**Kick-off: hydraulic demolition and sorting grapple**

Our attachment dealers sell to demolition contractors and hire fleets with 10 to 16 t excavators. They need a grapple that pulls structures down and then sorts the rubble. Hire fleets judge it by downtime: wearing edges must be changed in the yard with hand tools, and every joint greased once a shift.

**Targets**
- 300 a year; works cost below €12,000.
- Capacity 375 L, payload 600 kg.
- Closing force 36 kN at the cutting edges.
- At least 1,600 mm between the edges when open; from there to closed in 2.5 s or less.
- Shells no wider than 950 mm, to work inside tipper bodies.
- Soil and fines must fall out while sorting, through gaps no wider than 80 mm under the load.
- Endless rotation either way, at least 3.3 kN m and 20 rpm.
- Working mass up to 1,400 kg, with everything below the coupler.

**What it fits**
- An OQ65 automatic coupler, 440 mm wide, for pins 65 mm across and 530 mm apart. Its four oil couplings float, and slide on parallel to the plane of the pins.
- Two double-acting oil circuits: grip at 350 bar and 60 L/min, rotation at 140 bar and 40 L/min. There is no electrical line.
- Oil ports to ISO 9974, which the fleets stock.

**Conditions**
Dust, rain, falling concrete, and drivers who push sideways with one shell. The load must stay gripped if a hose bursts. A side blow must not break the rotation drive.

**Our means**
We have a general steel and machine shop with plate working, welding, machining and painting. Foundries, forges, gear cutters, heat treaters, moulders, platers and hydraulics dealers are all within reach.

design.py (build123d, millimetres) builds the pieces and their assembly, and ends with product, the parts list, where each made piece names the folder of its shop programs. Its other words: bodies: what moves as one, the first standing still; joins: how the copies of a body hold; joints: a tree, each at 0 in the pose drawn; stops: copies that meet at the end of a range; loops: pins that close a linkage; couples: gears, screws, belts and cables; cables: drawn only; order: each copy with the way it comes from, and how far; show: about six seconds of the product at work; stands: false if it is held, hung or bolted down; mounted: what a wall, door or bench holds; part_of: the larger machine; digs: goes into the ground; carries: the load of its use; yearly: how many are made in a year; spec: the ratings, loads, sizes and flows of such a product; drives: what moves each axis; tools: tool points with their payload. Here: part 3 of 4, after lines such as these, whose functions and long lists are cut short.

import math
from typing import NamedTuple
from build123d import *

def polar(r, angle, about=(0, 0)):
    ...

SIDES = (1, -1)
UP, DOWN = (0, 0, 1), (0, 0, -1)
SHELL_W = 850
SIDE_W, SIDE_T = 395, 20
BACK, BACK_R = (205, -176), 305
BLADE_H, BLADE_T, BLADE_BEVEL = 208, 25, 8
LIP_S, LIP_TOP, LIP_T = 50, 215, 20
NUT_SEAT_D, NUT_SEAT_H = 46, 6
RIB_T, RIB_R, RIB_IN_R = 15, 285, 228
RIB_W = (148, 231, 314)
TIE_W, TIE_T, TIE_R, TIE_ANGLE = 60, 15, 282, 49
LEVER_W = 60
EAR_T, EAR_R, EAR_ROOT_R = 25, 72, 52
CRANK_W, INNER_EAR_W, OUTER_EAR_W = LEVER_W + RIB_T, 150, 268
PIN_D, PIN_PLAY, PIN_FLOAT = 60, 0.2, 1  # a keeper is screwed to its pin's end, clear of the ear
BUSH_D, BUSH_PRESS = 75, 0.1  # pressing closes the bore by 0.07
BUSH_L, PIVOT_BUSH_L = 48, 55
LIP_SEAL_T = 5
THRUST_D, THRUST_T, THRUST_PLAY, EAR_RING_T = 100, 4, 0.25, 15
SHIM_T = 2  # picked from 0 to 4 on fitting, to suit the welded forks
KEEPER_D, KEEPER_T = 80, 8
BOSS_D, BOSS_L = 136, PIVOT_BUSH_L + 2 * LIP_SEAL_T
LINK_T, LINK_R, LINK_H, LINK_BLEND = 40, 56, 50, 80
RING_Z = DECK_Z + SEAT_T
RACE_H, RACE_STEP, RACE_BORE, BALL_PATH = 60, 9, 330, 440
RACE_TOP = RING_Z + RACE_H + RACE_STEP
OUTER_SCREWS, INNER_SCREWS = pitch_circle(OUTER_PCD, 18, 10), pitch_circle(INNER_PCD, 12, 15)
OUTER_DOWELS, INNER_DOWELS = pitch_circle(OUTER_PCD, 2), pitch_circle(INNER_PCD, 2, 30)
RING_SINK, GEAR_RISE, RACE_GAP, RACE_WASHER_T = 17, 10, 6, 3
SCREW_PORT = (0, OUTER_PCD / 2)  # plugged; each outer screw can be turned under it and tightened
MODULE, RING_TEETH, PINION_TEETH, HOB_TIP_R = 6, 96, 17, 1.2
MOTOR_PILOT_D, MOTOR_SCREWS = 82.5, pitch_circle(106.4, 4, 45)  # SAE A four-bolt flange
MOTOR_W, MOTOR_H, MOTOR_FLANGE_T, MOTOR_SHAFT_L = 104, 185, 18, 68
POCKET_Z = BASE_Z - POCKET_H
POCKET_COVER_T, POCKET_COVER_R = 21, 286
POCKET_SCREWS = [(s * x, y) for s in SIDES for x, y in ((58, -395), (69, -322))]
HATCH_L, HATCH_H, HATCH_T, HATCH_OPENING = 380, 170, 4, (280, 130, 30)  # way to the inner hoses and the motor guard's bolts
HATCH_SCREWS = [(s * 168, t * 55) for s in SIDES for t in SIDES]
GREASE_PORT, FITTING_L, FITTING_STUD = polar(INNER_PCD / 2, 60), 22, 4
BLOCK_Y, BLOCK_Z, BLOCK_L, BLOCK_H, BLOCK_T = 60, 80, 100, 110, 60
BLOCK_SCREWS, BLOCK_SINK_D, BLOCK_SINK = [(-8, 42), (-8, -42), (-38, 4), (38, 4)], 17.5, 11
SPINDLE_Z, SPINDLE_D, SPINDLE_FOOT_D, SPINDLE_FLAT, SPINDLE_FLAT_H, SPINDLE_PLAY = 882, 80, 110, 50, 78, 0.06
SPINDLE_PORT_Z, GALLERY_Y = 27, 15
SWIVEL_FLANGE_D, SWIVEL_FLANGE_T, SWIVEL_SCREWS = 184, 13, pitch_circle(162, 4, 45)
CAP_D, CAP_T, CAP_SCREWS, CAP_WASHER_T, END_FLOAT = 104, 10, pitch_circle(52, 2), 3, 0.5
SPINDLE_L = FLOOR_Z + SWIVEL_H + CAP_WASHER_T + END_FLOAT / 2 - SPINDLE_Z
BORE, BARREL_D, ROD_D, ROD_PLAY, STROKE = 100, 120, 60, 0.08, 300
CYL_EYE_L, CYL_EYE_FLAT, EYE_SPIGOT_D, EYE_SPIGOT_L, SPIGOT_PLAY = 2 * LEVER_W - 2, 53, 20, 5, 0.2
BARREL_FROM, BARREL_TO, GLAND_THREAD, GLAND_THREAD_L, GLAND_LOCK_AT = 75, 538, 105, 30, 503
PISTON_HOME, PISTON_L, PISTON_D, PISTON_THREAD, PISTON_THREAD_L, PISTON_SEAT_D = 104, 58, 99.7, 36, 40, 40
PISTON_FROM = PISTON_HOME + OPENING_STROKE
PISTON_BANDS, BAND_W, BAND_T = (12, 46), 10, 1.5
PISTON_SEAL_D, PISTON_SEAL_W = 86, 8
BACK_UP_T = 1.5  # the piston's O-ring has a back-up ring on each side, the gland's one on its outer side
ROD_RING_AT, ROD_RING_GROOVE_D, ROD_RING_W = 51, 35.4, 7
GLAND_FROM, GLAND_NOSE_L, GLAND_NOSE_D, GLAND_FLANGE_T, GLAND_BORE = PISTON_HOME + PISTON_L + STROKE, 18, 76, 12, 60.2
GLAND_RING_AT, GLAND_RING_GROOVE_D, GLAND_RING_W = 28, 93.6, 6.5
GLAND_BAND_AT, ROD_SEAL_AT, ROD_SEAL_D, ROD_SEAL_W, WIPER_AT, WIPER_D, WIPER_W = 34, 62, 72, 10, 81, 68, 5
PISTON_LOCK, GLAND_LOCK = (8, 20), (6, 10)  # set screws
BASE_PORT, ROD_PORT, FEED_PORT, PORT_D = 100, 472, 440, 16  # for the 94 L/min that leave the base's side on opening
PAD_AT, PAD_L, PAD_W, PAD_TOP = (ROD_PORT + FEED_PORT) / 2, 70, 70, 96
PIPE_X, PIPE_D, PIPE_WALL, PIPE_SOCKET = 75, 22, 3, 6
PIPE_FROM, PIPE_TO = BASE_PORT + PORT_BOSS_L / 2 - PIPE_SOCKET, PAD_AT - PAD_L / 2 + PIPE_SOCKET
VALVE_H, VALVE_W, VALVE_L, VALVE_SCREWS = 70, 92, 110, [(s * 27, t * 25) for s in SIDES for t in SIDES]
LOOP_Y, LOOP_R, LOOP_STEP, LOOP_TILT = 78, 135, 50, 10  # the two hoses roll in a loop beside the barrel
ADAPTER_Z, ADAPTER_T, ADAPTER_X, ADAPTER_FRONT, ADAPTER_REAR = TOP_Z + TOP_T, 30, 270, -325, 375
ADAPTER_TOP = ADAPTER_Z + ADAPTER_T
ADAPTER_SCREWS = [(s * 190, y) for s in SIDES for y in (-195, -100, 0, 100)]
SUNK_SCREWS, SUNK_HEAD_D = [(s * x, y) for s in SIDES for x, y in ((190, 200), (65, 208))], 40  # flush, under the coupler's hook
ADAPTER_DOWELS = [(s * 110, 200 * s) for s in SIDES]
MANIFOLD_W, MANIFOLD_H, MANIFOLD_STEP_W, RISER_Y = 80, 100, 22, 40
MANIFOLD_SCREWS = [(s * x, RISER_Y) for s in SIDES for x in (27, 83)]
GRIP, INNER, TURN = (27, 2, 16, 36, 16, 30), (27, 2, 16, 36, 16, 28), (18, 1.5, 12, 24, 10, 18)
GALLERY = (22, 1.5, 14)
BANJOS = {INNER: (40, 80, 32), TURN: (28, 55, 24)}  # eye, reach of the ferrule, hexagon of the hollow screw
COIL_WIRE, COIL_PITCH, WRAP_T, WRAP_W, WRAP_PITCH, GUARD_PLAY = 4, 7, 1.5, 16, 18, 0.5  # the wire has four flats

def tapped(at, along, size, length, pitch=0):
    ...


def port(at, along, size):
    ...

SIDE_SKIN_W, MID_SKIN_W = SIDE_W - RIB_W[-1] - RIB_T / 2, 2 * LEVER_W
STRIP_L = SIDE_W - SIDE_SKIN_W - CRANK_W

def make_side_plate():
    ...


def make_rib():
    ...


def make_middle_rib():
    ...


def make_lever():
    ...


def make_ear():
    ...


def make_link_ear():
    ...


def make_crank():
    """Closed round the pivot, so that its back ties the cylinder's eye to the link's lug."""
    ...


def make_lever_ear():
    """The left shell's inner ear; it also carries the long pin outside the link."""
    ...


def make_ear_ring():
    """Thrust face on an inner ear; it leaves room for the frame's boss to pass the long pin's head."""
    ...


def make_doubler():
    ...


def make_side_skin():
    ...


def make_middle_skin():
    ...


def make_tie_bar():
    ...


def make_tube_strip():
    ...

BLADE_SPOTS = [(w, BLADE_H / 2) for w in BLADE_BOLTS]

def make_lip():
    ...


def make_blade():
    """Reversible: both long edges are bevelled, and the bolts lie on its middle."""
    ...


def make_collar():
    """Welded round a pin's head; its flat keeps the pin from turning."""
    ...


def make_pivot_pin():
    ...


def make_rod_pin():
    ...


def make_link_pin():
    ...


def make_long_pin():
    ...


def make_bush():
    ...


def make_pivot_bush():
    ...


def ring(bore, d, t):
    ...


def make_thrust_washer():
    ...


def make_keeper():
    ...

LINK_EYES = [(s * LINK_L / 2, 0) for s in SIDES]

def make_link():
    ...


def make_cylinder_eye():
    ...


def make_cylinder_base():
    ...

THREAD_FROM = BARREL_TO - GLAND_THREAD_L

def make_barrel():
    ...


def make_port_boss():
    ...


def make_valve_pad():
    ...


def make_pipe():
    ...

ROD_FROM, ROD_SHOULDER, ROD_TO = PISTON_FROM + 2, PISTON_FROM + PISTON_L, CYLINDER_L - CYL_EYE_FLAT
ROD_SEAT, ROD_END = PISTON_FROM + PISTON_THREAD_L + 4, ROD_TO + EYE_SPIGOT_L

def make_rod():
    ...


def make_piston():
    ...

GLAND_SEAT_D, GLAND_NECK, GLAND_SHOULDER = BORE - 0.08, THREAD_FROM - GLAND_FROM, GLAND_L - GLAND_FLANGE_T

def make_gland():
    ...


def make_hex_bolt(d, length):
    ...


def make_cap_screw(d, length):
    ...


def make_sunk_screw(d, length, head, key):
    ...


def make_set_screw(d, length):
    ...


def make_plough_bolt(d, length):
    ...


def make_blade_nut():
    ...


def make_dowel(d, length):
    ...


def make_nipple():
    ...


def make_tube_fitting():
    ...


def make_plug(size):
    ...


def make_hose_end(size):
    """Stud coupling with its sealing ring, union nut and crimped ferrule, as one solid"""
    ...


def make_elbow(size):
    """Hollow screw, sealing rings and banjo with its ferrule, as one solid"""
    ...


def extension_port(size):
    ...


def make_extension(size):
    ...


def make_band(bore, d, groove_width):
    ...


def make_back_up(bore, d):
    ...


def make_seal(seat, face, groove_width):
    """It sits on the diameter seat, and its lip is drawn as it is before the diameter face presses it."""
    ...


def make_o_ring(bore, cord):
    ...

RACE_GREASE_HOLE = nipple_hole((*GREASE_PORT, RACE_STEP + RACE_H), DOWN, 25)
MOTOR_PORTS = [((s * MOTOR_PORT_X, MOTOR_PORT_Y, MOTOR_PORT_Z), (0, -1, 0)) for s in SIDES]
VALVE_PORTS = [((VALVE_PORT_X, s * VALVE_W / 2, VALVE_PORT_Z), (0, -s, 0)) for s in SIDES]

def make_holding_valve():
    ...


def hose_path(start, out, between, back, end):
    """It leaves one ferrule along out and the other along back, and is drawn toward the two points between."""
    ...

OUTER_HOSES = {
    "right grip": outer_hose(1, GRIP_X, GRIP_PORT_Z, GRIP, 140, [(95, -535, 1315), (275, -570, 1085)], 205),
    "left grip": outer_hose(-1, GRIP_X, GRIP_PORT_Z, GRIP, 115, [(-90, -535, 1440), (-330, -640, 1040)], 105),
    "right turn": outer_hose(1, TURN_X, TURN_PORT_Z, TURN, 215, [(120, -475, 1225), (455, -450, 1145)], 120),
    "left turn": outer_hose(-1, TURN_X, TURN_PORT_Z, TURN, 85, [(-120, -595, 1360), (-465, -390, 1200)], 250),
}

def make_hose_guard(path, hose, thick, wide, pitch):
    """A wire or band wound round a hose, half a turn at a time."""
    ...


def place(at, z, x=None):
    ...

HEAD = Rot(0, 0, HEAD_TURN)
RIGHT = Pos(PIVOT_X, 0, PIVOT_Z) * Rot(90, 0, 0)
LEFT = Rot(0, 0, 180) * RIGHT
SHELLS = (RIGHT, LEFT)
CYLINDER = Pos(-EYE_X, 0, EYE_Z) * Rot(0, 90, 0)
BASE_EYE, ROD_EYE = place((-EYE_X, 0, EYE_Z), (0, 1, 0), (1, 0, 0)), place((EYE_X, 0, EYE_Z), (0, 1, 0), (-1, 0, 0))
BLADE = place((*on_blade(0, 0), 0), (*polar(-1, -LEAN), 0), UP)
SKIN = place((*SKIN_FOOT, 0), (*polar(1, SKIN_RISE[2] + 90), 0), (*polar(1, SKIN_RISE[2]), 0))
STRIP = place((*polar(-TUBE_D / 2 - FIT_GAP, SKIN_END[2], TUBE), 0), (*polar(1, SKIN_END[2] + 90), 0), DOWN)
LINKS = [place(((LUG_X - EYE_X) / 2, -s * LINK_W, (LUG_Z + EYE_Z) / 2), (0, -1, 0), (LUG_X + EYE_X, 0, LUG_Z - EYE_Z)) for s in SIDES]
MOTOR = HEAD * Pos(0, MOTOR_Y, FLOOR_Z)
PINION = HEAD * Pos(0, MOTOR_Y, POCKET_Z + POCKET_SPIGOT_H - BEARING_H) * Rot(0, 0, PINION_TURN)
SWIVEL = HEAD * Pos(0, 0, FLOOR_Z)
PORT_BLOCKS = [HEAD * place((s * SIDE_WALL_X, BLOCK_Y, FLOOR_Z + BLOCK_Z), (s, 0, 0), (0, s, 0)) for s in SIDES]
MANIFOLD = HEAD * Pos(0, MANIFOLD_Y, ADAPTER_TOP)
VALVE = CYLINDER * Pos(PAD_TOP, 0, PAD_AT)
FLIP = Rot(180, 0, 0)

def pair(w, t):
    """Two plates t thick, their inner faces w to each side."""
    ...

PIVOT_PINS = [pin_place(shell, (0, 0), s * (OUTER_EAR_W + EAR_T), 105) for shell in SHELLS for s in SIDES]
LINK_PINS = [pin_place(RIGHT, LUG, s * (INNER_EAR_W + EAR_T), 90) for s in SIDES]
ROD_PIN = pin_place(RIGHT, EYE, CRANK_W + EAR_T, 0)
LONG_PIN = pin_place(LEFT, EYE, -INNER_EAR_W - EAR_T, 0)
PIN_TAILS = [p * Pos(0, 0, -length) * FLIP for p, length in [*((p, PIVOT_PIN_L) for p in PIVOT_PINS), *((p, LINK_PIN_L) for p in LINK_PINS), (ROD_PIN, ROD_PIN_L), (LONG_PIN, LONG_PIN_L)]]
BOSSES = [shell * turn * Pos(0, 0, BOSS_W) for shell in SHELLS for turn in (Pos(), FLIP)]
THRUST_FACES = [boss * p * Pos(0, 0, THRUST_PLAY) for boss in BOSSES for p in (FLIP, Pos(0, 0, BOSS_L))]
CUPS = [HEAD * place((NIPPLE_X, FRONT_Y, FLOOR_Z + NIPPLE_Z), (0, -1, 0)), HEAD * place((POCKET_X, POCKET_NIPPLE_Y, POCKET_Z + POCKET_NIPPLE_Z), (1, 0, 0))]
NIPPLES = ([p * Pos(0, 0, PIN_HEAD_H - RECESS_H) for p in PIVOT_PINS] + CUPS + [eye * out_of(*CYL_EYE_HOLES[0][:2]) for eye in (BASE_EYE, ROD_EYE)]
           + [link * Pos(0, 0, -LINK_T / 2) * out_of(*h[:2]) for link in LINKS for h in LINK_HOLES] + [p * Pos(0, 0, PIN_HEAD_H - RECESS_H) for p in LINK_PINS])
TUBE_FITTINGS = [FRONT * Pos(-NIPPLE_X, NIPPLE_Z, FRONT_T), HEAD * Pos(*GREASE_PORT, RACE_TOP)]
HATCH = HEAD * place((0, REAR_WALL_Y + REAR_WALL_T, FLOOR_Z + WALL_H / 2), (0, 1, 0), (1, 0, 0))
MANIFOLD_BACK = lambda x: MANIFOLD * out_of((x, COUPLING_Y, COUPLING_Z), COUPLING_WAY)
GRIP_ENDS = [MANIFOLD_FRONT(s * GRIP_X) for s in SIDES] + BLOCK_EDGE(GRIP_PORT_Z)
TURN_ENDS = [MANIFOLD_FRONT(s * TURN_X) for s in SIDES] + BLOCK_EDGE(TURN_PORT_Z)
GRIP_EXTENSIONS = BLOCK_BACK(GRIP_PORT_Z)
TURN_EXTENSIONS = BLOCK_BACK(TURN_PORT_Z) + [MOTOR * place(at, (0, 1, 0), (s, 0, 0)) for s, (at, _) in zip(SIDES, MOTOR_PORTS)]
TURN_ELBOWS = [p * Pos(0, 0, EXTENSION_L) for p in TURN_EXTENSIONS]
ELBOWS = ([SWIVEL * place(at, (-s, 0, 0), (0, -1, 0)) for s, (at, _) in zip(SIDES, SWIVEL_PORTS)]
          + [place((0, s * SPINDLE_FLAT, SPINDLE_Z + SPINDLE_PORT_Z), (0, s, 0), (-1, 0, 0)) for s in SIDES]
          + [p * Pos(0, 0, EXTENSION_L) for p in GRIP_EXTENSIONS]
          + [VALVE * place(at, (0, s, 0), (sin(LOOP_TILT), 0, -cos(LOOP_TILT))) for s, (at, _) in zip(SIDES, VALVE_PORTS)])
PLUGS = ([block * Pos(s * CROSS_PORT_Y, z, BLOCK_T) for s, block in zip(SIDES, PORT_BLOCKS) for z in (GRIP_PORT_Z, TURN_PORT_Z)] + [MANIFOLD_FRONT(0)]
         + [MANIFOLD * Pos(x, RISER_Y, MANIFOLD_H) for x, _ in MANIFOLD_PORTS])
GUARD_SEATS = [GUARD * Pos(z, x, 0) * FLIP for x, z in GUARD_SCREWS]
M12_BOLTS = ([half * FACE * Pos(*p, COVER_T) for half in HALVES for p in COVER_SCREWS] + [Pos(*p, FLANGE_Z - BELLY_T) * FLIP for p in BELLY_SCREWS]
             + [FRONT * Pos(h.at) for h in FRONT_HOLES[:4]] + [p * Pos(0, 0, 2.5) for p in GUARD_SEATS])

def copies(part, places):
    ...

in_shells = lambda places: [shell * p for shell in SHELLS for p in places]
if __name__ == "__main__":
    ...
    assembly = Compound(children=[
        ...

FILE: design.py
        *copies(make_side_plate(), in_shells(pair(SIDE_W, SIDE_T))),  # Side plate
        *copies(make_rib(), in_shells([p for w in RIB_W for p in pair(w - RIB_T / 2, RIB_T)])),  # Rib
        *copies(make_middle_rib(), in_shells([Pos(0, 0, -RIB_T / 2)])),  # Middle rib
        *copies(make_lever(), in_shells(pair(LEVER_W, RIB_T))),  # Lever
        *copies(make_side_skin(), in_shells([Pos(0, 0, s * (SIDE_W - SIDE_SKIN_W / 2)) * SKIN for s in SIDES])),  # Side skin
        *copies(make_middle_skin(), in_shells([SKIN])),  # Middle skin
        *copies(make_tie_bar(), in_shells([place((*polar(TIE_R, TIE_ANGLE, BACK), 0), (*polar(1, TIE_ANGLE), 0), UP)])),  # Tie bar
        *copies(make_tube_strip(), in_shells([Pos(0, 0, s * (CRANK_W + STRIP_L / 2)) * STRIP for s in SIDES])),  # Tube strip
        *copies(make_lip(), in_shells([BLADE * Pos(0, 0, BLADE_T)])),  # Lip
        *copies(make_blade(), in_shells([BLADE])),  # Blade
        *copies(make_ear(), in_shells(pair(OUTER_EAR_W, EAR_T))),  # Ear
        *copies(make_link_ear(), [RIGHT * p for p in pair(INNER_EAR_W, EAR_T)]),  # Link ear
        *copies(make_lever_ear(), [LEFT * p for p in pair(INNER_EAR_W, EAR_T)]),  # Lever ear
        *copies(make_ear_ring(), in_shells(pair(INNER_EAR_W + EAR_T, EAR_RING_T))),  # Ear ring
        *copies(make_crank(), [RIGHT * p for p in pair(CRANK_W, EAR_T)]),  # Crank
        *copies(make_doubler(), [LEFT * p for p in pair(CRANK_W, EAR_T)]),  # Doubler
        *copies(make_collar(), [*PIVOT_PINS, *LINK_PINS, ROD_PIN, LONG_PIN]),  # Collar
        *copies(make_pivot_pin(), PIVOT_PINS),  # Pivot pin
        *copies(make_link_pin(), LINK_PINS),  # Link pin
        ROD_PIN * make_rod_pin(),  # Rod pin-1
        LONG_PIN * make_long_pin(),  # Long pin-1
        *copies(make_keeper(), PIN_TAILS),  # Keeper
        *copies(make_thrust_washer(), THRUST_FACES),  # Thrust washer
        *copies(ring(PIN_D + 1, THRUST_D, SHIM_T), [p * Pos(0, 0, THRUST_T) for p in THRUST_FACES]),  # Shim
        *copies(make_pivot_bush(), [boss * Pos(0, 0, BOSS_L / 2) for boss in BOSSES]),  # Pivot bush
        *copies(make_bush(), [eye * Pos(0, 0, s * (CYL_EYE_L / 2 - LIP_SEAL_T - BUSH_L / 2)) for eye in (BASE_EYE, ROD_EYE) for s in SIDES]
                + [link * Pos(*p) * Rot(0, 0, turn) for link in LINKS for p, turn in zip(LINK_EYES, (0, 180))]),  # Bush
        *copies(make_seal(BUSH_D + BUSH_PRESS, PIN_D, LIP_SEAL_T), [boss * Pos(0, 0, z) for boss in BOSSES for z in (LIP_SEAL_T / 2, BOSS_L - LIP_SEAL_T / 2)]
                + [eye * Pos(0, 0, s * (CYL_EYE_L - LIP_SEAL_T) / 2) for eye in (BASE_EYE, ROD_EYE) for s in SIDES]),  # Dust lip
        *copies(make_link(), [link * Pos(0, 0, -LINK_T / 2) for link in LINKS]),  # Link
        *copies(make_cylinder_eye(), [BASE_EYE, ROD_EYE]),  # Cylinder eye
        CYLINDER * make_cylinder_base(),  # Cylinder base-1
        CYLINDER * make_barrel(),  # Barrel-1
        CYLINDER * Pos(0, 0, BASE_PORT) * make_port_boss(),  # Port boss-1
        CYLINDER * Pos(0, 0, PAD_AT) * make_valve_pad(),  # Valve pad-1
        CYLINDER * Pos(PIPE_X, 0, PIPE_FROM) * make_pipe(),  # Pipe-1
        VALVE * make_holding_valve(),  # Holding valve-1
        CYLINDER * make_rod(),  # Rod-1
        CYLINDER * Pos(0, 0, PISTON_FROM) * make_piston(),  # Piston-1
        CYLINDER * Pos(0, 0, GLAND_FROM) * make_gland(),  # Gland-1
        *copies(make_band(BORE - 2 * BAND_T, BORE - 0.06, BAND_W), [CYLINDER * Pos(0, 0, PISTON_FROM + z) for z in PISTON_BANDS]),  # Piston band
        CYLINDER * Pos(0, 0, PISTON_FROM + PISTON_L / 2) * make_seal(PISTON_SEAL_D, BORE, PISTON_SEAL_W),  # Piston seal-1
        CYLINDER * Pos(0, 0, PISTON_FROM + ROD_RING_AT) * make_o_ring(35, 3),  # Piston O-ring-1
        *copies(make_back_up(ROD_RING_GROOVE_D, PISTON_SEAT_D), [CYLINDER * Pos(0, 0, PISTON_FROM + ROD_RING_AT) * p for p in pair(ROD_RING_W / 2 - BACK_UP_T, BACK_UP_T)]),  # Piston back-up ring
        CYLINDER * Pos(0, 0, GLAND_FROM + GLAND_RING_AT - BACK_UP_T / 2) * make_o_ring(93, 4),  # Gland O-ring-1
        CYLINDER * Pos(0, 0, GLAND_FROM + GLAND_RING_AT + GLAND_RING_W / 2 - BACK_UP_T) * make_back_up(GLAND_RING_GROOVE_D, BORE),  # Gland back-up ring-1
        CYLINDER * Pos(0, 0, GLAND_FROM + GLAND_BAND_AT) * make_band(ROD_D, ROD_D + 2 * BAND_T, 2 * BAND_W),  # Rod band-1
        CYLINDER * Pos(0, 0, GLAND_FROM + ROD_SEAL_AT) * make_seal(ROD_SEAL_D, ROD_D, ROD_SEAL_W),  # Rod seal-1
        CYLINDER * Pos(0, 0, GLAND_FROM + WIPER_AT) * make_seal(WIPER_D, ROD_D, WIPER_W),  # Wiper-1
        CYLINDER * place((0, PISTON_THREAD / 2 + PISTON_LOCK[1], PISTON_FROM + PISTON_BANDS[0]), (0, 1, 0)) * make_set_screw(*PISTON_LOCK),  # Piston lock screw-1
        CYLINDER * place((0, GLAND_SEAT_D / 2 + GLAND_LOCK[1], GLAND_LOCK_AT), (0, 1, 0)) * make_set_screw(*GLAND_LOCK),  # Gland lock screw-1
        *copies(make_hose_end(GRIP), GRIP_ENDS),  # Grip hose end
        *copies(make_hose_end(TURN), TURN_ENDS),  # Turn hose end
        *copies(make_extension(INNER), GRIP_EXTENSIONS),  # Grip extension
        *copies(make_extension(TURN), TURN_EXTENSIONS),  # Turn extension
        *copies(make_elbow(INNER), ELBOWS),  # Elbow
        *copies(make_elbow(TURN), TURN_ELBOWS),  # Turn elbow
        *copies(make_plug(TURN), PLUGS),  # Plug
        *copies(make_plug(GALLERY), [Pos(0, s * GALLERY_Y, SPINDLE_Z) * FLIP for s in SIDES]),  # Gallery plug
        SWIVEL * Pos(*SCREW_PORT) * make_plug(GRIP),  # Access plug-1
        *copies(make_nipple(), NIPPLES),  # Grease nipple
        *copies(make_tube_fitting(), TUBE_FITTINGS),  # Tube fitting
        HEAD * make_hose_guard(OUTER_HOSES["right grip"], GRIP[5], COIL_WIRE, COIL_WIRE, COIL_PITCH),  # Right coil guard-1
        HEAD * make_hose_guard(OUTER_HOSES["left grip"], GRIP[5], COIL_WIRE, COIL_WIRE, COIL_PITCH),  # Left coil guard-1
        HEAD * make_hose_guard(OUTER_HOSES["right turn"], TURN[5], WRAP_T, WRAP_W, WRAP_PITCH),  # Right hose wrap-1
        HEAD * make_hose_guard(OUTER_HOSES["left turn"], TURN[5], WRAP_T, WRAP_W, WRAP_PITCH),  # Left hose wrap-1
        *copies(make_plough_bolt(20, 65), in_shells([BLADE * Pos(*p) * FLIP for p in BLADE_SPOTS])),  # Blade bolt
        *copies(make_blade_nut(), in_shells([BLADE * Pos(*p, BLADE_T + LIP_T - NUT_SEAT_H) * Rot(0, 0, 30) for p in BLADE_SPOTS])),  # Blade nut
        *copies(make_hex_bolt(16, 30), [p * Pos(0, 0, KEEPER_T) for p in PIN_TAILS]),  # Keeper bolt
        *copies(make_hex_bolt(12, 25), M12_BOLTS),  # Cover bolt
        *copies(make_hex_bolt(12, 16), [HATCH * Pos(*p, HATCH_T) for p in HATCH_SCREWS]),  # Hatch bolt
        *copies(ring(13, 24, 2.5), GUARD_SEATS),  # Guard washer
        *copies(make_cap_screw(16, 65), [Pos(*p, RING_Z + RACE_H - RING_SINK) for p in OUTER_SCREWS]),  # Outer race screw
        *copies(make_cap_screw(16, 55), [SWIVEL * Pos(*p, RACE_WASHER_T) for p in INNER_SCREWS]),  # Inner race screw
        *copies(ring(17, 30, RACE_WASHER_T), [SWIVEL * Pos(*p) for p in INNER_SCREWS]),  # Race washer
        *copies(make_cap_screw(20, 55), [HEAD * Pos(*p, ADAPTER_TOP) for p in ADAPTER_SCREWS]),  # Adapter screw
        *copies(make_sunk_screw(20, 55, SUNK_HEAD_D, 12), [HEAD * Pos(*p, ADAPTER_TOP) for p in SUNK_SCREWS]),  # Sunk adapter screw
        *copies(make_cap_screw(12, 40), [MOTOR * Pos(*p, MOTOR_FLANGE_T) for p in MOTOR_SCREWS]),  # Motor screw
        *copies(make_cap_screw(10, 65), [block * Pos(s * x, y, BLOCK_T - BLOCK_SINK) for s, block in zip(SIDES, PORT_BLOCKS) for x, y in BLOCK_SCREWS]),  # Block screw
        *copies(make_cap_screw(12, 120), [MANIFOLD * Pos(*p, MANIFOLD_H) for p in MANIFOLD_SCREWS]),  # Coupling block screw
        *copies(make_cap_screw(10, 25), [SWIVEL * Pos(*p, SWIVEL_FLANGE_T) for p in SWIVEL_SCREWS] + [Pos(*p, SPINDLE_Z + SPINDLE_L + CAP_T) for p in CAP_SCREWS]),  # Swivel screw
        *copies(make_cap_screw(8, 90), [VALVE * place((VALVE_H, *p), (1, 0, 0)) for p in VALVE_SCREWS]),  # Valve screw
        *copies(make_sunk_screw(8, 35, 17.9, 5), [HEAD * Pos(*p, POCKET_Z - POCKET_COVER_T) * FLIP for p in POCKET_SCREWS]),  # Pocket screw
        *copies(make_dowel(12, 30), [Pos(*p, RING_Z - 18) for p in OUTER_DOWELS] + [HEAD * Pos(*p, RACE_TOP - 12) for p in INNER_DOWELS]),  # Ring dowel
        *copies(make_dowel(16, 40), [HEAD * Pos(*p, ADAPTER_Z - 25) for p in ADAPTER_DOWELS]),  # Adapter dowel
    ])

# ---------------------------------------------------------------- product

S355, WEAR, ALLOY, CASE, C45 = "structural steel S355", "wear steel 450 HB", "alloy steel 42CrMo4", "case-hardening steel 16MnCr5", "steel C45"
BLACK, BROWN, DARK_BROWN, ZINC, BRIGHT = "#1c1c1e paint", "#7d4c2f paint", "#43302a paint", "zinc steel", "steel"


def made(material, finish, *pieces, **more):
    return {name: {"folder": name.lower().replace(" ", "_"), "material": material, "finish": finish, **more} for name in pieces}


def thread(male, d, pitch, start, end):
    return {"male": male, "d": d, "pitch": pitch, "from": list(start), "to": list(end)}


def stud(size, length=None):
    return [thread(True, size[0], size[1], (0, 0, 0), (0, 0, -(length or size[2])))]


def tapped_holes(holes):
    return [thread(False, h.tap, h.pitch, h.at, [a + b * h.tap_depth for a, b in zip(h.at, h.along)]) for h in holes]


def bought(name, grams, finish=ZINC, material="steel", **more):
    return {"bought": name, "grams": grams, "finish": finish, "material": material, **more}


def seal(name, grams, material="rubber NBR"):
    return bought(name, grams, "black rubber", material)


def named(piece, *numbers):
    return [f"{piece}-{k}" for k in numbers]


def run_of(piece, first, last):
    return named(piece, *range(first, last + 1))


def point(where, at=(0, 0, 0)):
    return [round(v, 3) for v in (where * Pos(at)).position]


def way(where, along=UP):
    return [round(v, 6) for v in (where * Pos(along)).position - where.position]


def put(names, along, travel):
    return {"put": names if isinstance(names, list) else [names], "from": list(along), "travel": travel}


def led(name, *moves):
    return {"put": [name], "path": [list(m) for m in moves]}


def each(names, places, travel):
    """Each copy comes in along the z axis of its place."""
    return [put(name, way(where), travel) for name, where in zip(names, places)]


def first(name):
    return {"put": [name]}


def group(name, *steps):
    return {"group": name, "steps": list(steps)}


def sprung_in(*names):
    """Split bands are opened; closed seals are stretched over their seat or folded into their groove"""
    return [{"put": [name], "in_place": "opened"} for name in names]


MOTOR_NAME = "orbital hydraulic motor 315 cm3 140 bar 40 L/min, SAE A flange, with crossover relief valves 170 bar"
RING_NAME = "four-point ball slewing ring 440 with 30 mm balls, sealed, outer teeth module 6 z 96"
BEARING_NAME = "ball bearing 6210-2RS 50 x 90 x 20"
PIECES = {
    **made(S355, BLACK, "Base plate", "Skirt", "Pinion pocket", "Pocket cover", "Front wall", "Side wall", "Rear wall", "Hatch", "Top plate", "Motor guard", "Guard lid", "Guard lug",
           "Plate holder", "Nipple cup", "Right port block", "Left port block", "Adapter base", "Cheek", "Pin ring", "Adapter end", "Deck", "Deck rib", "Ring seat", "Face plate", "End plate",
           "Eye plate", "Flange", "Pivot boss", "Cover", "Belly plate", "Collar", "Link", "Cylinder eye", "Cylinder base", "Port boss", "Valve pad", "Pipe", "Swivel housing",
           "Cross tube", "Ear", "Link ear", "Lever ear", "Ear ring", "Crank", "Doubler"),
    **made(WEAR, BROWN, "Side plate", "Tie bar", "Lip", "Rib"),
    **made(WEAR, DARK_BROWN, "Middle rib", "Lever"),
    **made(S355, DARK_BROWN, "Side skin", "Middle skin", "Tube strip"),
    **made(WEAR, "#e6c822 paint", "Blade"),
    **made(S355, ZINC, "Coupling guard", "Coupling block", "Keeper", "Swivel cap"),
    **made("aluminium 5052-H32", "white paint", "Data plate"),
    **made(ALLOY, "#a9662e paint", "Coupler pin"),
    **made(ALLOY, "blackened steel", "Pivot pin", "Link pin", "Rod pin", "Long pin"),
    **made(CASE, BRIGHT, "Pinion", "Bush", "Pivot bush"),
    **made("phosphor bronze", "phosphor bronze", "Thrust washer", "Swivel washer"),
    **made(C45, "chrome", "Swivel spindle"),
    **made(S355, BLACK, "Barrel", threads=[thread(False, GLAND_THREAD, 2, (0, 0, BARREL_TO), (0, 0, THREAD_FROM))]),
    **made(C45, "chrome", "Rod", threads=[thread(True, PISTON_THREAD, 2, (0, 0, ROD_FROM), (0, 0, ROD_SEAT - 5))]),
    **made(C45, BRIGHT, "Piston", threads=[thread(False, PISTON_THREAD, 2, (0, 0, 0), (0, 0, PISTON_THREAD_L))]),
    **made(C45, ZINC, "Gland", threads=[thread(True, GLAND_THREAD, 2, (0, 0, GLAND_NECK), (0, 0, GLAND_SHOULDER - 5))]),
    "Motor case": bought(MOTOR_NAME, 10500, BLACK, threads=tapped_holes([port(*p, TURN) for p in MOTOR_PORTS])),
    "Motor shaft": bought(MOTOR_NAME, 1500, BRIGHT),
    "Key": bought("parallel key DIN 6885 B 10 x 8 x 45", 28, BRIGHT),
    "Ball cage": bought(RING_NAME, 5200, BRIGHT, "bearing steel 100Cr6"),
    "Inner race": bought(RING_NAME, 26000, BRIGHT, threads=tapped_holes([tapped((*p, RACE_STEP + RACE_H), DOWN, 16, 36) for p in INNER_SCREWS] + [RACE_GREASE_HOLE])),
    "Outer race": bought(RING_NAME, 41000, BRIGHT),
    "Bearing inner ring": bought(BEARING_NAME, 190, BRIGHT),
    "Bearing outer ring": bought(BEARING_NAME, 270, BRIGHT),
    "Holding valve": bought("double load-holding valve 420 bar 120 L/min, flange mounted, with its face seals", 4900, threads=tapped_holes([port(*p, INNER) for p in VALVE_PORTS])),
    "Grip coupling": bought("flat-face male oil coupling 3/4 in, 350 bar, M27x2", 380, threads=stud(GRIP)),
    "Turn coupling": bought("flat-face male oil coupling 3/8 in, 350 bar, M18x1.5", 150, threads=stud(TURN)),
    "Grip hose end": bought("straight hose end DN19, 420 bar, stud M27x2 ISO 9974", 520, threads=stud(GRIP)),
    "Turn hose end": bought("straight hose end DN10, 330 bar, stud M18x1.5 ISO 9974", 160, threads=stud(TURN)),
    "Grip extension": bought("port extension 420 bar, M27x2 ISO 9974", 240, threads=stud(INNER) + tapped_holes([extension_port(INNER)])),
    "Turn extension": bought("port extension 420 bar, M18x1.5 ISO 9974", 105, threads=stud(TURN) + tapped_holes([extension_port(TURN)])),
    "Elbow": bought("banjo elbow hose end DN16, 420 bar, hollow screw M27x2", 760, threads=stud(INNER)),
    "Turn elbow": bought("banjo elbow hose end DN10, 330 bar, hollow screw M18x1.5", 280, threads=stud(TURN)),
    "Plug": bought("sealing plug ISO 9974-4 M18x1.5", 32, "blackened steel", threads=stud(TURN)),
    "Gallery plug": bought("sealing plug ISO 9974-4 M22x1.5", 52, threads=stud(GALLERY)),
    "Access plug": bought("sealing plug ISO 9974-4 M27x2", 88, threads=stud(GRIP)),
    "Shim": bought("steel pin shim 61 x 100 x 2", 77),
    "Grease nipple": bought("grease nipple DIN 71412 A M10x1", 7, threads=stud((10, 1), 5.5)),
    "Tube fitting": bought("straight cutting-ring fitting for 6 mm grease tube, M10x1", 14, threads=stud((10, 1), FITTING_STUD)),
    "Right coil guard": bought("wound steel wire hose guard for 30 mm hose", 1100, flexible=True),
    "Left coil guard": bought("wound steel wire hose guard for 30 mm hose", 1150, flexible=True),
    "Right hose wrap": bought("spiral wrapping band for 18 mm hose", 60, "black plastic", "HDPE", flexible=True),
    "Left hose wrap": bought("spiral wrapping band for 18 mm hose", 60, "black plastic", "HDPE", flexible=True),
    "Edge trim": seal("clip-on edge trim for 4 mm sheet", 50, "rubber EPDM"),
    "Swivel seal": seal("polyurethane rotary seal with back-up rings 80 x 91 x 4.5, 400 bar", 9, "TPU"),
    "Dust lip": seal("pin dust seal 60 x 75 x 4.5", 12),
    "Piston seal": seal("double-acting polyurethane piston seal with back-up rings 100 x 86 x 7.2, 400 bar", 18, "TPU"),
    "Rod seal": seal("polyurethane rod seal with back-up ring 60 x 72 x 9, 400 bar", 12, "TPU"),
    "Wiper": seal("rod wiper 60 x 68 x 4.5", 4),
    "Piston band": bought("split guide band 100 x 97 x 9.7", 9, "brown plastic", "PTFE", flexible=True),
    "Swivel band": bought("split guide band 80 x 83 x 9.7", 8, "brown plastic", "PTFE", flexible=True),
    "Rod band": bought("split guide band 60 x 63 x 19.7", 12, "brown plastic", "PTFE", flexible=True),
    "Piston back-up ring": bought("split back-up ring 35.4 x 40 x 1.5", 1, "white plastic", "PTFE", flexible=True),
    "Gland back-up ring": bought("split back-up ring 93.6 x 100 x 1.5", 3, "white plastic", "PTFE", flexible=True),
    "Piston O-ring": {"bought": "ORING 35x3", "material": "rubber NBR"},
    "Gland O-ring": {"bought": "ORING 93x4", "material": "rubber NBR"},
    # Screws are of class 10.9, in the slewing ring 12.9; those in tapped holes go in with thread locker, which is not listed as a join
    "Blade bolt": bought("plough bolt with square neck M20x65 10.9", 200, "blackened steel", threads=[thread(True, 20, 2.5, (0, 0, -25), (0, 0, -65))]),
    "Blade nut": bought("all-metal lock nut ISO 7042 M20, class 10", 66, "blackened steel", threads=[thread(False, 20, 2.5, (0, 0, 0), (0, 0, 20))]),
    "Sunk adapter screw": bought("countersunk socket screw M20x55 10.9", 160, "blackened steel", threads=[thread(True, 20, 2.5, (0, 0, -10), (0, 0, -55))]),
    "Keeper bolt": {"bought": "ISO4017 M16x30"},
    "Piston lock screw": {"bought": "ISO4026 M8x20"},
    "Gland lock screw": {"bought": "ISO4026 M6x10"},
    "Hatch bolt": {"bought": "ISO4017 M12x16", "finish": ZINC},
    "Cover bolt": {"bought": "ISO4017 M12x25", "finish": ZINC},
    "Guard washer": {"bought": "ISO7089 M12", "finish": ZINC},
    "Outer race screw": {"bought": "ISO4762 M16x65"},
    "Inner race screw": {"bought": "ISO4762 M16x55"},
    "Race washer": {"bought": "ISO7089 M16"},  # hardened, 300 HV
    "Coupling block screw": {"bought": "ISO4762 M12x120"},
    "Adapter screw": {"bought": "ISO4762 M20x55"},
    "Motor screw": {"bought": "ISO4762 M12x40"},
    "Block screw": {"bought": "ISO4762 M10x65"},
    "Swivel screw": {"bought": "ISO4762 M10x25"},
    "Valve screw": {"bought": "ISO4762 M8x90"},
    "Pocket screw": {"bought": "ISO10642 M8x35"},
    "Ring dowel": {"bought": "ISO2338 12x30"},
    "Adapter dowel": {"bought": "ISO2338 16x40"},
}


def shell_kit(k):
    """The copies of shell k (1 right, 2 left); of each pair, the first lies on its +w side."""
    two = lambda piece: named(piece, 2 * k - 1, 2 * k)
    return {"tube": f"Cross tube-{k}", "lip": f"Lip-{k}", "tie": f"Tie bar-{k}", "blade": f"Blade-{k}", "rib": f"Middle rib-{k}", "skin": f"Middle skin-{k}",
            "sides": two("Side plate"), "levers": two("Lever"), "skins": two("Side skin"), "ribs": run_of("Rib", 6 * k - 5, 6 * k), "outer": two("Ear"), "collars": two("Collar"),
            "cranks": named(("Crank", "Doubler")[k - 1], 1, 2), "inner": named(("Link ear", "Lever ear")[k - 1], 1, 2), "rings": two("Ear ring"), "strips": two("Tube strip"),
            "bolts": run_of("Blade bolt", 8 * k - 7, 8 * k), "nuts": run_of("Blade nut", 8 * k - 7, 8 * k),
            "pins": two("Pivot pin") + two("Keeper") + two("Keeper bolt") + two("Grease nipple") + run_of("Thrust washer", 4 * k - 3, 4 * k) + run_of("Shim", 4 * k - 3, 4 * k)}


def shell_copies(k):
    return [name for entry in shell_kit(k).values() for name in (entry if isinstance(entry, list) else [entry])]


def shell_welds(k):
    c = shell_kit(k)
    seams = [(name, c[on]) for name in c["sides"] + c["levers"] + c["ribs"] + [c["rib"]] for on in ("tube", "lip", "tie")]
    seams += [(name, c["tube"]) for name in c["outer"] + c["inner"] + c["cranks"]] + [(c["skin"], name) for name in c["levers"] + [c["rib"]]]
    seams += [*zip(c["strips"] * 4, c["levers"] + c["ribs"]), *zip(c["rings"], c["inner"])]
    return seams + [*zip(c["skins"], c["sides"]), *zip(c["skins"], c["ribs"][-2:]), *zip(c["cranks"], c["levers"]), *zip(c["collars"], c["outer"])]


def shell_steps(k):
    c, shell = shell_kit(k), SHELLS[k - 1]
    ends, out = [way(shell, (0, 0, s)) for s in SIDES], way(shell * BLADE, DOWN)
    from_ends = lambda names: [put(name, ends[i % 2], SHELL_W) for i, name in enumerate(names)]
    steps = [first(c["tube"]), put(c["rib"], ends[0], SHELL_W), put(c["skin"], ends[0], SHELL_W), *from_ends(c["levers"]), put(c["lip"], ends[0], SHELL_W + SIDE_W), *from_ends(c["cranks"])]
    steps += from_ends(c["ribs"][:2] + c["inner"] + c["rings"] + c["ribs"][2:4] + c["outer"] + c["collars"] + c["ribs"][4:] + c["strips"] + c["skins"])
    steps += each(named("Collar", 5, 6, 7), [*LINK_PINS, ROD_PIN], SHELL_W) if k == 1 else each(["Collar-8"], [LONG_PIN], SHELL_W)
    steps += [put(c["tie"], way(shell, (*polar(1, TIE_ANGLE), 0)), 60), *from_ends(c["sides"])]
    return steps + [put(c["blade"], out, 60), put(c["bolts"], out, 90), put(c["nuts"], way(shell * BLADE), 40)]


WELDS = [  # MAG welds: fillets, and full-depth groove welds at barrel and rod; their metal is left off
    *[("Base plate-1", name) for name in ("Skirt-1", "Pinion pocket-1", "Front wall-1", "Side wall-1", "Side wall-2", "Rear wall-1")], ("Skirt-1", "Pinion pocket-1"),
    *[("Top plate-1", name) for name in ("Front wall-1", "Side wall-1", "Side wall-2", "Rear wall-1")],
    *[(side, name) for side in named("Side wall", 1, 2) for name in ("Front wall-1", "Rear wall-1")],
    ("Plate holder-1", "Front wall-1"), ("Nipple cup-1", "Front wall-1"), ("Nipple cup-2", "Pinion pocket-1"),
    *[("Motor guard-1", name) for name in ("Guard lid-1", "Guard lug-1", "Guard lug-2")],
    *[(cheek, name) for cheek in named("Cheek", 1, 2) for name in ("Adapter base-1", "Adapter end-1", "Coupler pin-1", "Coupler pin-2")], ("Adapter end-1", "Adapter base-1"),
    *zip(run_of("Pin ring", 1, 4), named("Cheek", 1, 1, 2, 2)), *zip(named("Guard lug", 3, 4), named("Cheek", 1, 2)),
    *[(face, name) for face in named("Face plate", 1, 2) for name in ("Deck-1", "Deck rib-1", "Deck rib-2", "End plate-1", "End plate-2")],
    *[("Deck-1", name) for name in ("Deck rib-1", "Deck rib-2", "End plate-1", "End plate-2", "Ring seat-1")],
    *zip(named("Flange", 1, 2), named("Face plate", 1, 2)), *zip(run_of("Pivot boss", 1, 4), named("Face plate", 1, 2, 2, 1)),
    *zip(run_of("Eye plate", 1, 4), named("Face plate", 1, 2, 2, 1)), *zip(run_of("Eye plate", 1, 4), run_of("Pivot boss", 1, 4)),
    *shell_welds(1), *shell_welds(2), *zip(run_of("Collar", 5, 8), ("Link ear-1", "Link ear-2", "Crank-1", "Lever ear-2")),
    ("Cylinder base-1", "Barrel-1"), ("Cylinder base-1", "Cylinder eye-1"), ("Rod-1", "Cylinder eye-2"),
    *[(block, name) for block in ("Port boss-1", "Valve pad-1") for name in ("Barrel-1", "Pipe-1")],
]
BUSHED = named("Cylinder eye", 1, 1, 2, 2) + named("Link", 1, 1, 2, 2)
PRESSED = [
    *zip(run_of("Pivot bush", 1, 4), run_of("Pivot boss", 1, 4)), *zip(run_of("Bush", 1, 8), BUSHED),
    *zip(run_of("Dust lip", 1, 12), named("Pivot boss", 1, 1, 2, 2, 3, 3, 4, 4) + BUSHED[:4]),
    ("Bearing inner ring-1", "Pinion-1"), ("Key-1", "Motor shaft-1"),
    *zip(run_of("Ring dowel", 1, 4), ["Ring seat-1"] * 2 + ["Base plate-1"] * 2), *zip(named("Adapter dowel", 1, 2), ["Top plate-1"] * 2),
]

FRONTWARD, REARWARD, RIGHTWARD, LEFTWARD = (0, -1, 0), (0, 1, 0), (1, 0, 0), (-1, 0, 0)
HEAD_FRONT, HEAD_REAR, HEAD_SIDES = way(HEAD, FRONTWARD), way(HEAD, REARWARD), [way(HEAD, (s, 0, 0)) for s in SIDES]
CLEAR = 700


def pivot_tail_steps(k):
    """Keeper and bolt come up between the levers and through their reliefs."""
    inward = way(PIN_TAILS[k - 1])
    return [led(f"{piece}-{k}", [v * (INNER_EAR_W - 25) for v in inward], (0, 0, -CLEAR)) for piece in ("Keeper", "Keeper bolt")]


ORDER = [
    group("right shell", *shell_steps(1)),
    group("left shell", *shell_steps(2)),
    group("feed", first("Pipe-1"), put("Port boss-1", LEFTWARD, 30), put("Valve pad-1", RIGHTWARD, 30)),
    group("barrel", first("Barrel-1"), put("@feed", DOWN, 60), put("Cylinder base-1", LEFTWARD, 60), put("Cylinder eye-1", LEFTWARD, 30),
          put("Bush-1", REARWARD, 70), put("Bush-2", FRONTWARD, 70), put("Dust lip-9", REARWARD, 20), put("Dust lip-10", FRONTWARD, 20), put("Grease nipple-7", LEFTWARD, 20)),
    group("gland", first("Gland-1"), *sprung_in("Rod band-1", "Rod seal-1", "Wiper-1", "Gland O-ring-1", "Gland back-up ring-1")),
    group("piston", first("Piston-1"), *sprung_in("Piston seal-1", "Piston band-2")),
    group("rod", first("Rod-1"), put("Cylinder eye-2", RIGHTWARD, 30), put("Bush-3", REARWARD, 70), put("Bush-4", FRONTWARD, 70), put("Dust lip-11", REARWARD, 20),
          put("Dust lip-12", FRONTWARD, 20), put("Grease nipple-8", RIGHTWARD, 20), put("@gland", LEFTWARD, 480), *sprung_in("Piston O-ring-1", *named("Piston back-up ring", 1, 2)), put("@piston", LEFTWARD, 70),
          put("Piston lock screw-1", REARWARD, 40), *sprung_in("Piston band-1")),
    group("cylinder", first("@barrel"), put("@rod", RIGHTWARD, 460), put("Gland lock screw-1", REARWARD, 20), put("Holding valve-1", DOWN, 30), put(run_of("Valve screw", 1, 4), DOWN, 100), *each(named("Elbow", 7, 8), ELBOWS[6:], 25)),
    *[group(name, first(f"Link-{k}"), put(named("Bush", 2 * k + 3, 2 * k + 4), FRONTWARD, 60), put(f"Grease nipple-{k + 8}", way(NIPPLES[k + 7]), 20))
      for k, name in ((1, "front link"), (2, "rear link"))],
    group("frame", first("Deck-1"), put("Ring seat-1", UP, 30), put(named("Deck rib", 1, 2), DOWN, 30), put("Face plate-1", FRONTWARD, 100), put("Face plate-2", REARWARD, 100),
          *each(run_of("Eye plate", 1, 4), [boss * FLIP for boss in BOSSES], 30),
          put("End plate-1", RIGHTWARD, 150), put("End plate-2", LEFTWARD, 150), put(named("Flange", 1, 2), DOWN, 100),
          *each(run_of("Pivot boss", 1, 4), BOSSES, 100),
          *each(run_of("Pivot bush", 1, 4), BOSSES, 100), *each(run_of("Dust lip", 1, 8), [boss * turn for boss in BOSSES for turn in (FLIP, Pos())], 20),
          put(named("Ring dowel", 1, 2), UP, 30)),
    group("head", first("Base plate-1"), put("Pinion pocket-1", DOWN, 30), put("Skirt-1", DOWN, 100), put("Front wall-1", UP, 30), put("Side wall-1", HEAD_SIDES[0], 130),
          put("Side wall-2", HEAD_SIDES[1], 130), put("Rear wall-1", UP, 220), put("Top plate-1", UP, 30), put("Plate holder-1", HEAD_FRONT, 200), *each(named("Nipple cup", 1, 2), CUPS, 30),
          *each(named("Grease nipple", 5, 6), CUPS, 30), put("Data plate-1", HEAD_FRONT, 200), put("Access plug-1", UP, 30), put(named("Ring dowel", 3, 4), DOWN, 100),
          put(named("Adapter dowel", 1, 2), UP, 40), led("Tube fitting-1", [v * 220 for v in HEAD_REAR], [v * 80 for v in HEAD_SIDES[1]], (0, 0, 300))),
    group("motor", {"put": ["Motor case-1", "Motor shaft-1"]}, put("Key-1", way(PINION, RIGHTWARD), 60)),
    group("pinion", first("Pinion-1"), put(["Bearing inner ring-1", "Bearing outer ring-1"], DOWN, 25)),
    group("motor guard", first("Motor guard-1"), put(named("Guard lug", 1, 2), HEAD_REAR, 30), put("Guard lid-1", UP, 40)),
    group("swivel housing", first("Swivel housing-1"), *sprung_in(*run_of("Swivel seal", 1, 3), *named("Swivel band", 1, 2))),
    group("swivel", first("Swivel spindle-1"), put(named("Gallery plug", 1, 2), DOWN, 20), put("@swivel housing", UP, 140), put("Swivel washer-1", UP, 20), put("Swivel cap-1", UP, 20), put(named("Swivel screw", 5, 6), UP, 35),
          *each(named("Elbow", 1, 2), ELBOWS, 25)),
    *[group(f"{hand.lower()} block", first(f"{hand} port block-1"), put([f"Grip extension-{k}", f"Turn extension-{k}"], HEAD_SIDES[2 - k], 25), put(named("Plug", 2 * k - 1, 2 * k), HEAD_SIDES[k - 1], 20),
            put([f"Grip hose end-{k + 2}", f"Turn hose end-{k + 2}"], HEAD_FRONT, 25)) for k, hand in ((1, "Right"), (2, "Left"))],
    group("rotator", first("@head"), put("@motor", UP, 340), put(run_of("Motor screw", 1, 4), UP, 250),
          put("@motor guard", HEAD_FRONT, 220), *[led(name, [v * 220 for v in HEAD_REAR], (0, 0, 300)) for name in run_of("Cover bolt", 19, 22)],
          *[led(name, [v * 220 for v in HEAD_REAR], (0, 0, 300)) for name in named("Turn extension", 3, 4)]),
    group("couplings", first("Coupling block-1"), put(named("Grip coupling", 1, 2) + named("Turn coupling", 1, 2), way(MANIFOLD_BACK(0)), 25), put(run_of("Plug", 6, 9), UP, 20),
          put(named("Grip hose end", 1, 2) + named("Turn hose end", 1, 2) + ["Plug-5"], HEAD_FRONT, 25)),
    group("guard", first("Coupling guard-1"), put("Edge trim-1", DOWN, 90)),
    group("adapter", first("Coupler pin-1"), put("Cheek-1", HEAD_SIDES[0], 60), put("Coupler pin-2", HEAD_SIDES[1], 60), put("Cheek-2", HEAD_SIDES[1], 60), put("Adapter base-1", DOWN, 30),
          put("Adapter end-1", HEAD_REAR, 100), put(named("Pin ring", 1, 2), HEAD_SIDES[0], 30), put(named("Pin ring", 3, 4), HEAD_SIDES[1], 30), put(named("Guard lug", 3, 4), HEAD_FRONT, 40),
          led("@couplings", (0, 0, 70), [v * 110 for v in HEAD_REAR], (0, 0, 250)), put(run_of("Coupling block screw", 1, 4), UP, 250)),
    first("@left shell"),
    put("@cylinder", RIGHTWARD, 200), put("@front link", UP, 300), put("@rear link", UP, 300),
    put("Long pin-1", FRONTWARD, 620), put("Keeper-8", REARWARD, 300), put("Keeper bolt-8", REARWARD, 300),
    put("@right shell", RIGHTWARD, 250),
    put("Rod pin-1", FRONTWARD, 400), put("Keeper-7", REARWARD, 350), put("Keeper bolt-7", REARWARD, 350),
    *each(named("Link pin", 1, 2), LINK_PINS, 300), *each(named("Grease nipple", 11, 12), LINK_PINS, 300),
    *[led(f"{piece}-{k}", [v * 45 for v in way(PIN_TAILS[k - 1])], (0, 0, -CLEAR)) for k in (5, 6) for piece in ("Keeper", "Keeper bolt")],
    put("@frame", UP, 400),
    *[led(f"{piece}-{k}", (0, 0, 130), (100, 0, 250)) if k <= 4 else put(f"{piece}-{k}", DOWN, 150) for k in range(1, 9) for piece in ("Thrust washer", "Shim")],
    *each(run_of("Pivot pin", 1, 4), PIVOT_PINS, 300), *[step for k in range(1, 5) for step in pivot_tail_steps(k)], *each(run_of("Grease nipple", 1, 4), PIVOT_PINS, 150),
    put(["Inner race-1", "Ball cage-1", "Outer race-1"], UP, 40), put(run_of("Outer race screw", 1, 18), UP, 80), put("Tube fitting-2", UP, 20),
    put("@rotator", UP, 120), put(run_of("Race washer", 1, 12), UP, 260), put(run_of("Inner race screw", 1, 12), UP, 320),
    put("@pinion", DOWN, 120), put("Pocket cover-1", DOWN, 40), put(run_of("Pocket screw", 1, 4), DOWN, 45),
    *[led(name, [v * 220 for v in HEAD_REAR], (0, 0, 300)) for name in named("Turn elbow", 3, 4)],
    put("@swivel", UP, 430), put(run_of("Swivel screw", 1, 4), UP, 270),
    *[led(f"Elbow-{k}", (0, s * 70, 0), (0, 0, -90), (0, s * 300, 0)) for k, s in zip((3, 4), SIDES)],
    *[step for k, hand in ((1, "right"), (2, "left")) for step in (put(f"@{hand} block", HEAD_SIDES[k - 1], 130), put(run_of("Block screw", 4 * k - 3, 4 * k), HEAD_SIDES[k - 1], 80))],
    *[led(name, [v * 20 for v in way(where)], (0, 0, rise), [v * 150 for v in way(where)], (0, 0, 200))
      for names, places, rise in ((named("Elbow", 5, 6), ELBOWS[4:], 115), (named("Turn elbow", 1, 2), TURN_ELBOWS, 70)) for name, where in zip(names, places)],
    put("@adapter", UP, 40), put(run_of("Adapter screw", 1, 8), UP, 300), put(run_of("Sunk adapter screw", 1, 4), UP, 300),
    put("@guard", HEAD_FRONT, 150), put(run_of("Guard washer", 1, 4), HEAD_FRONT, 120), put(run_of("Cover bolt", 23, 26), HEAD_FRONT, 120),
    # The coils are threaded on their hoses before the ends are crimped, and come on with them
    *[{"put": [f"{hand} {guard}-1"], "in_place": how} for guard, how in (("coil guard", "threaded"), ("hose wrap", "wound")) for hand in ("Right", "Left")],
    put("Hatch-1", HEAD_REAR, 180), put(run_of("Hatch bolt", 1, 4), HEAD_REAR, 180),
    put("Belly plate-1", DOWN, 60), put(run_of("Cover bolt", 13, 18), DOWN, 40),
    put("Cover-1", FRONTWARD, 200), put(run_of("Cover bolt", 1, 6), FRONTWARD, 200), put("Cover-2", REARWARD, 200), put(run_of("Cover bolt", 7, 12), REARWARD, 200),
]


def mouth(body, where, length, sense=1, along=UP, at=(0, 0, 0)):
    """A hose leaves its fitting (sense 1) or runs into it (-1)."""
    return [body, point(where, [a + v * length for a, v in zip(at, along)]), way(where, [sense * v for v in along])]


def elbow_mouth(body, where, sense, size=INNER):
    eye, reach, _ = BANJOS[size]
    return mouth(body, where, reach, sense, RIGHTWARD, (0, 0, eye / 2))


def stations(path, count, where=Pos()):
    return [["head", point(where, path.position_at(k / count)), way(where, path.tangent_at(k / count))] for k in range(count + 1)]


def hose(size, *stations):
    return {"d": size[5], "finish": "black rubber", "through": list(stations)}


def head_hose(size, side, start, out, between, back, end):
    """From banjo to banjo inside the head; the points between are given for the right side, above the head's floor."""
    (_, a, leaves), (_, b, returns) = elbow_mouth("head", start, 1, size), elbow_mouth("head", end, 1, size)
    path = hose_path(a, Vector(leaves) * out, [point(SWIVEL, (side * x, y, z)) for x, y, z in between], Vector(returns) * back, b)
    return hose(size, *stations(path, 8))


def loop_hose(side, start, end):
    top = elbow_mouth("frame", start, 1)
    x, y, z = top[1]
    bend = [(polar(LOOP_R, 90 + k * LOOP_STEP, (x, z - LOOP_R)), polar(1, 180 + k * LOOP_STEP)) for k in (1, 2, 3)]
    return hose(INNER, top, *[["frame", [round(p[0], 1), side * LOOP_Y, round(p[1], 1)], [round(t[0], 4), 0, round(t[1], 4)]] for p, t in bend], elbow_mouth("barrel", end, -1))


# Supply: two double-acting oil circuits of the excavator, stopped by its spring-centred valves and lockout lever; there are no electrics.
# Grip, 350 bar, 60 L/min in and up to 94 back: grip couplings, thick outer hoses, port blocks, swivel, loop hoses, holding valve, both ends of the cylinder.
# Rotation, 140 bar and 40 L/min: turn couplings, thin outer hoses, port blocks, motor hoses, relief valves and motor.
# Grip hoses are compact spiral hose for 420 bar, DN19 outside (least radius 120) and DN16 inside (100); turn hoses are DN10 two-wire hose for 330 bar (90).
HOSES = [
    *[hose(GRIP if "grip" in name else TURN, *stations(path, 16, HEAD)) for name, path in OUTER_HOSES.items()],
    head_hose(INNER, 1, ELBOWS[4], 65, [(200, -175, 25), (65, -290, 40)], 120, ELBOWS[0]),
    head_hose(INNER, -1, ELBOWS[5], 130, [(145, -210, 85), (25, -265, 70)], 105, ELBOWS[1]),
    *[head_hose(TURN, s, TURN_ELBOWS[k], 80, [(220, -70, 120), (210, -165, 140)], 65, TURN_ELBOWS[2 + k]) for k, s in enumerate(SIDES)],
    *[loop_hose(s, ELBOWS[2 + k], ELBOWS[6 + k]) for k, s in enumerate(SIDES)],
    {"d": 6, "finish": "black plastic", "through": [mouth("head", TUBE_FITTINGS[0], FITTING_L), ["head", point(SWIVEL, (120, 60, 115)), HEAD_REAR], mouth("head", TUBE_FITTINGS[1], FITTING_L, -1)]},
]

RATIO = RING_TEETH / PINION_TEETH
MOTOR_CM3, MOTOR_EFFICIENCY, TURN_BAR, TURN_FLOW = 315, 0.85, 140, 40
GRIP_BAR, GRIP_FLOW, CLOSING_FORCE, PAYLOAD = 350, 60, 36000, 600  # the payload is a level fill of rubble
PISTON_AREA = math.pi * BORE ** 2 / 4
TURN_TORQUE = MOTOR_CM3 * TURN_BAR / (20 * math.pi) * MOTOR_EFFICIENCY * RATIO
GRIP_FORCE = 0.95 * PISTON_AREA * GRIP_BAR / 10  # less the friction of the seals
Y_AXIS = [0, 1, 0]

product = {
    "name": "Demolition and sorting grapple",
    "yearly": 300,
    "pieces": PIECES,
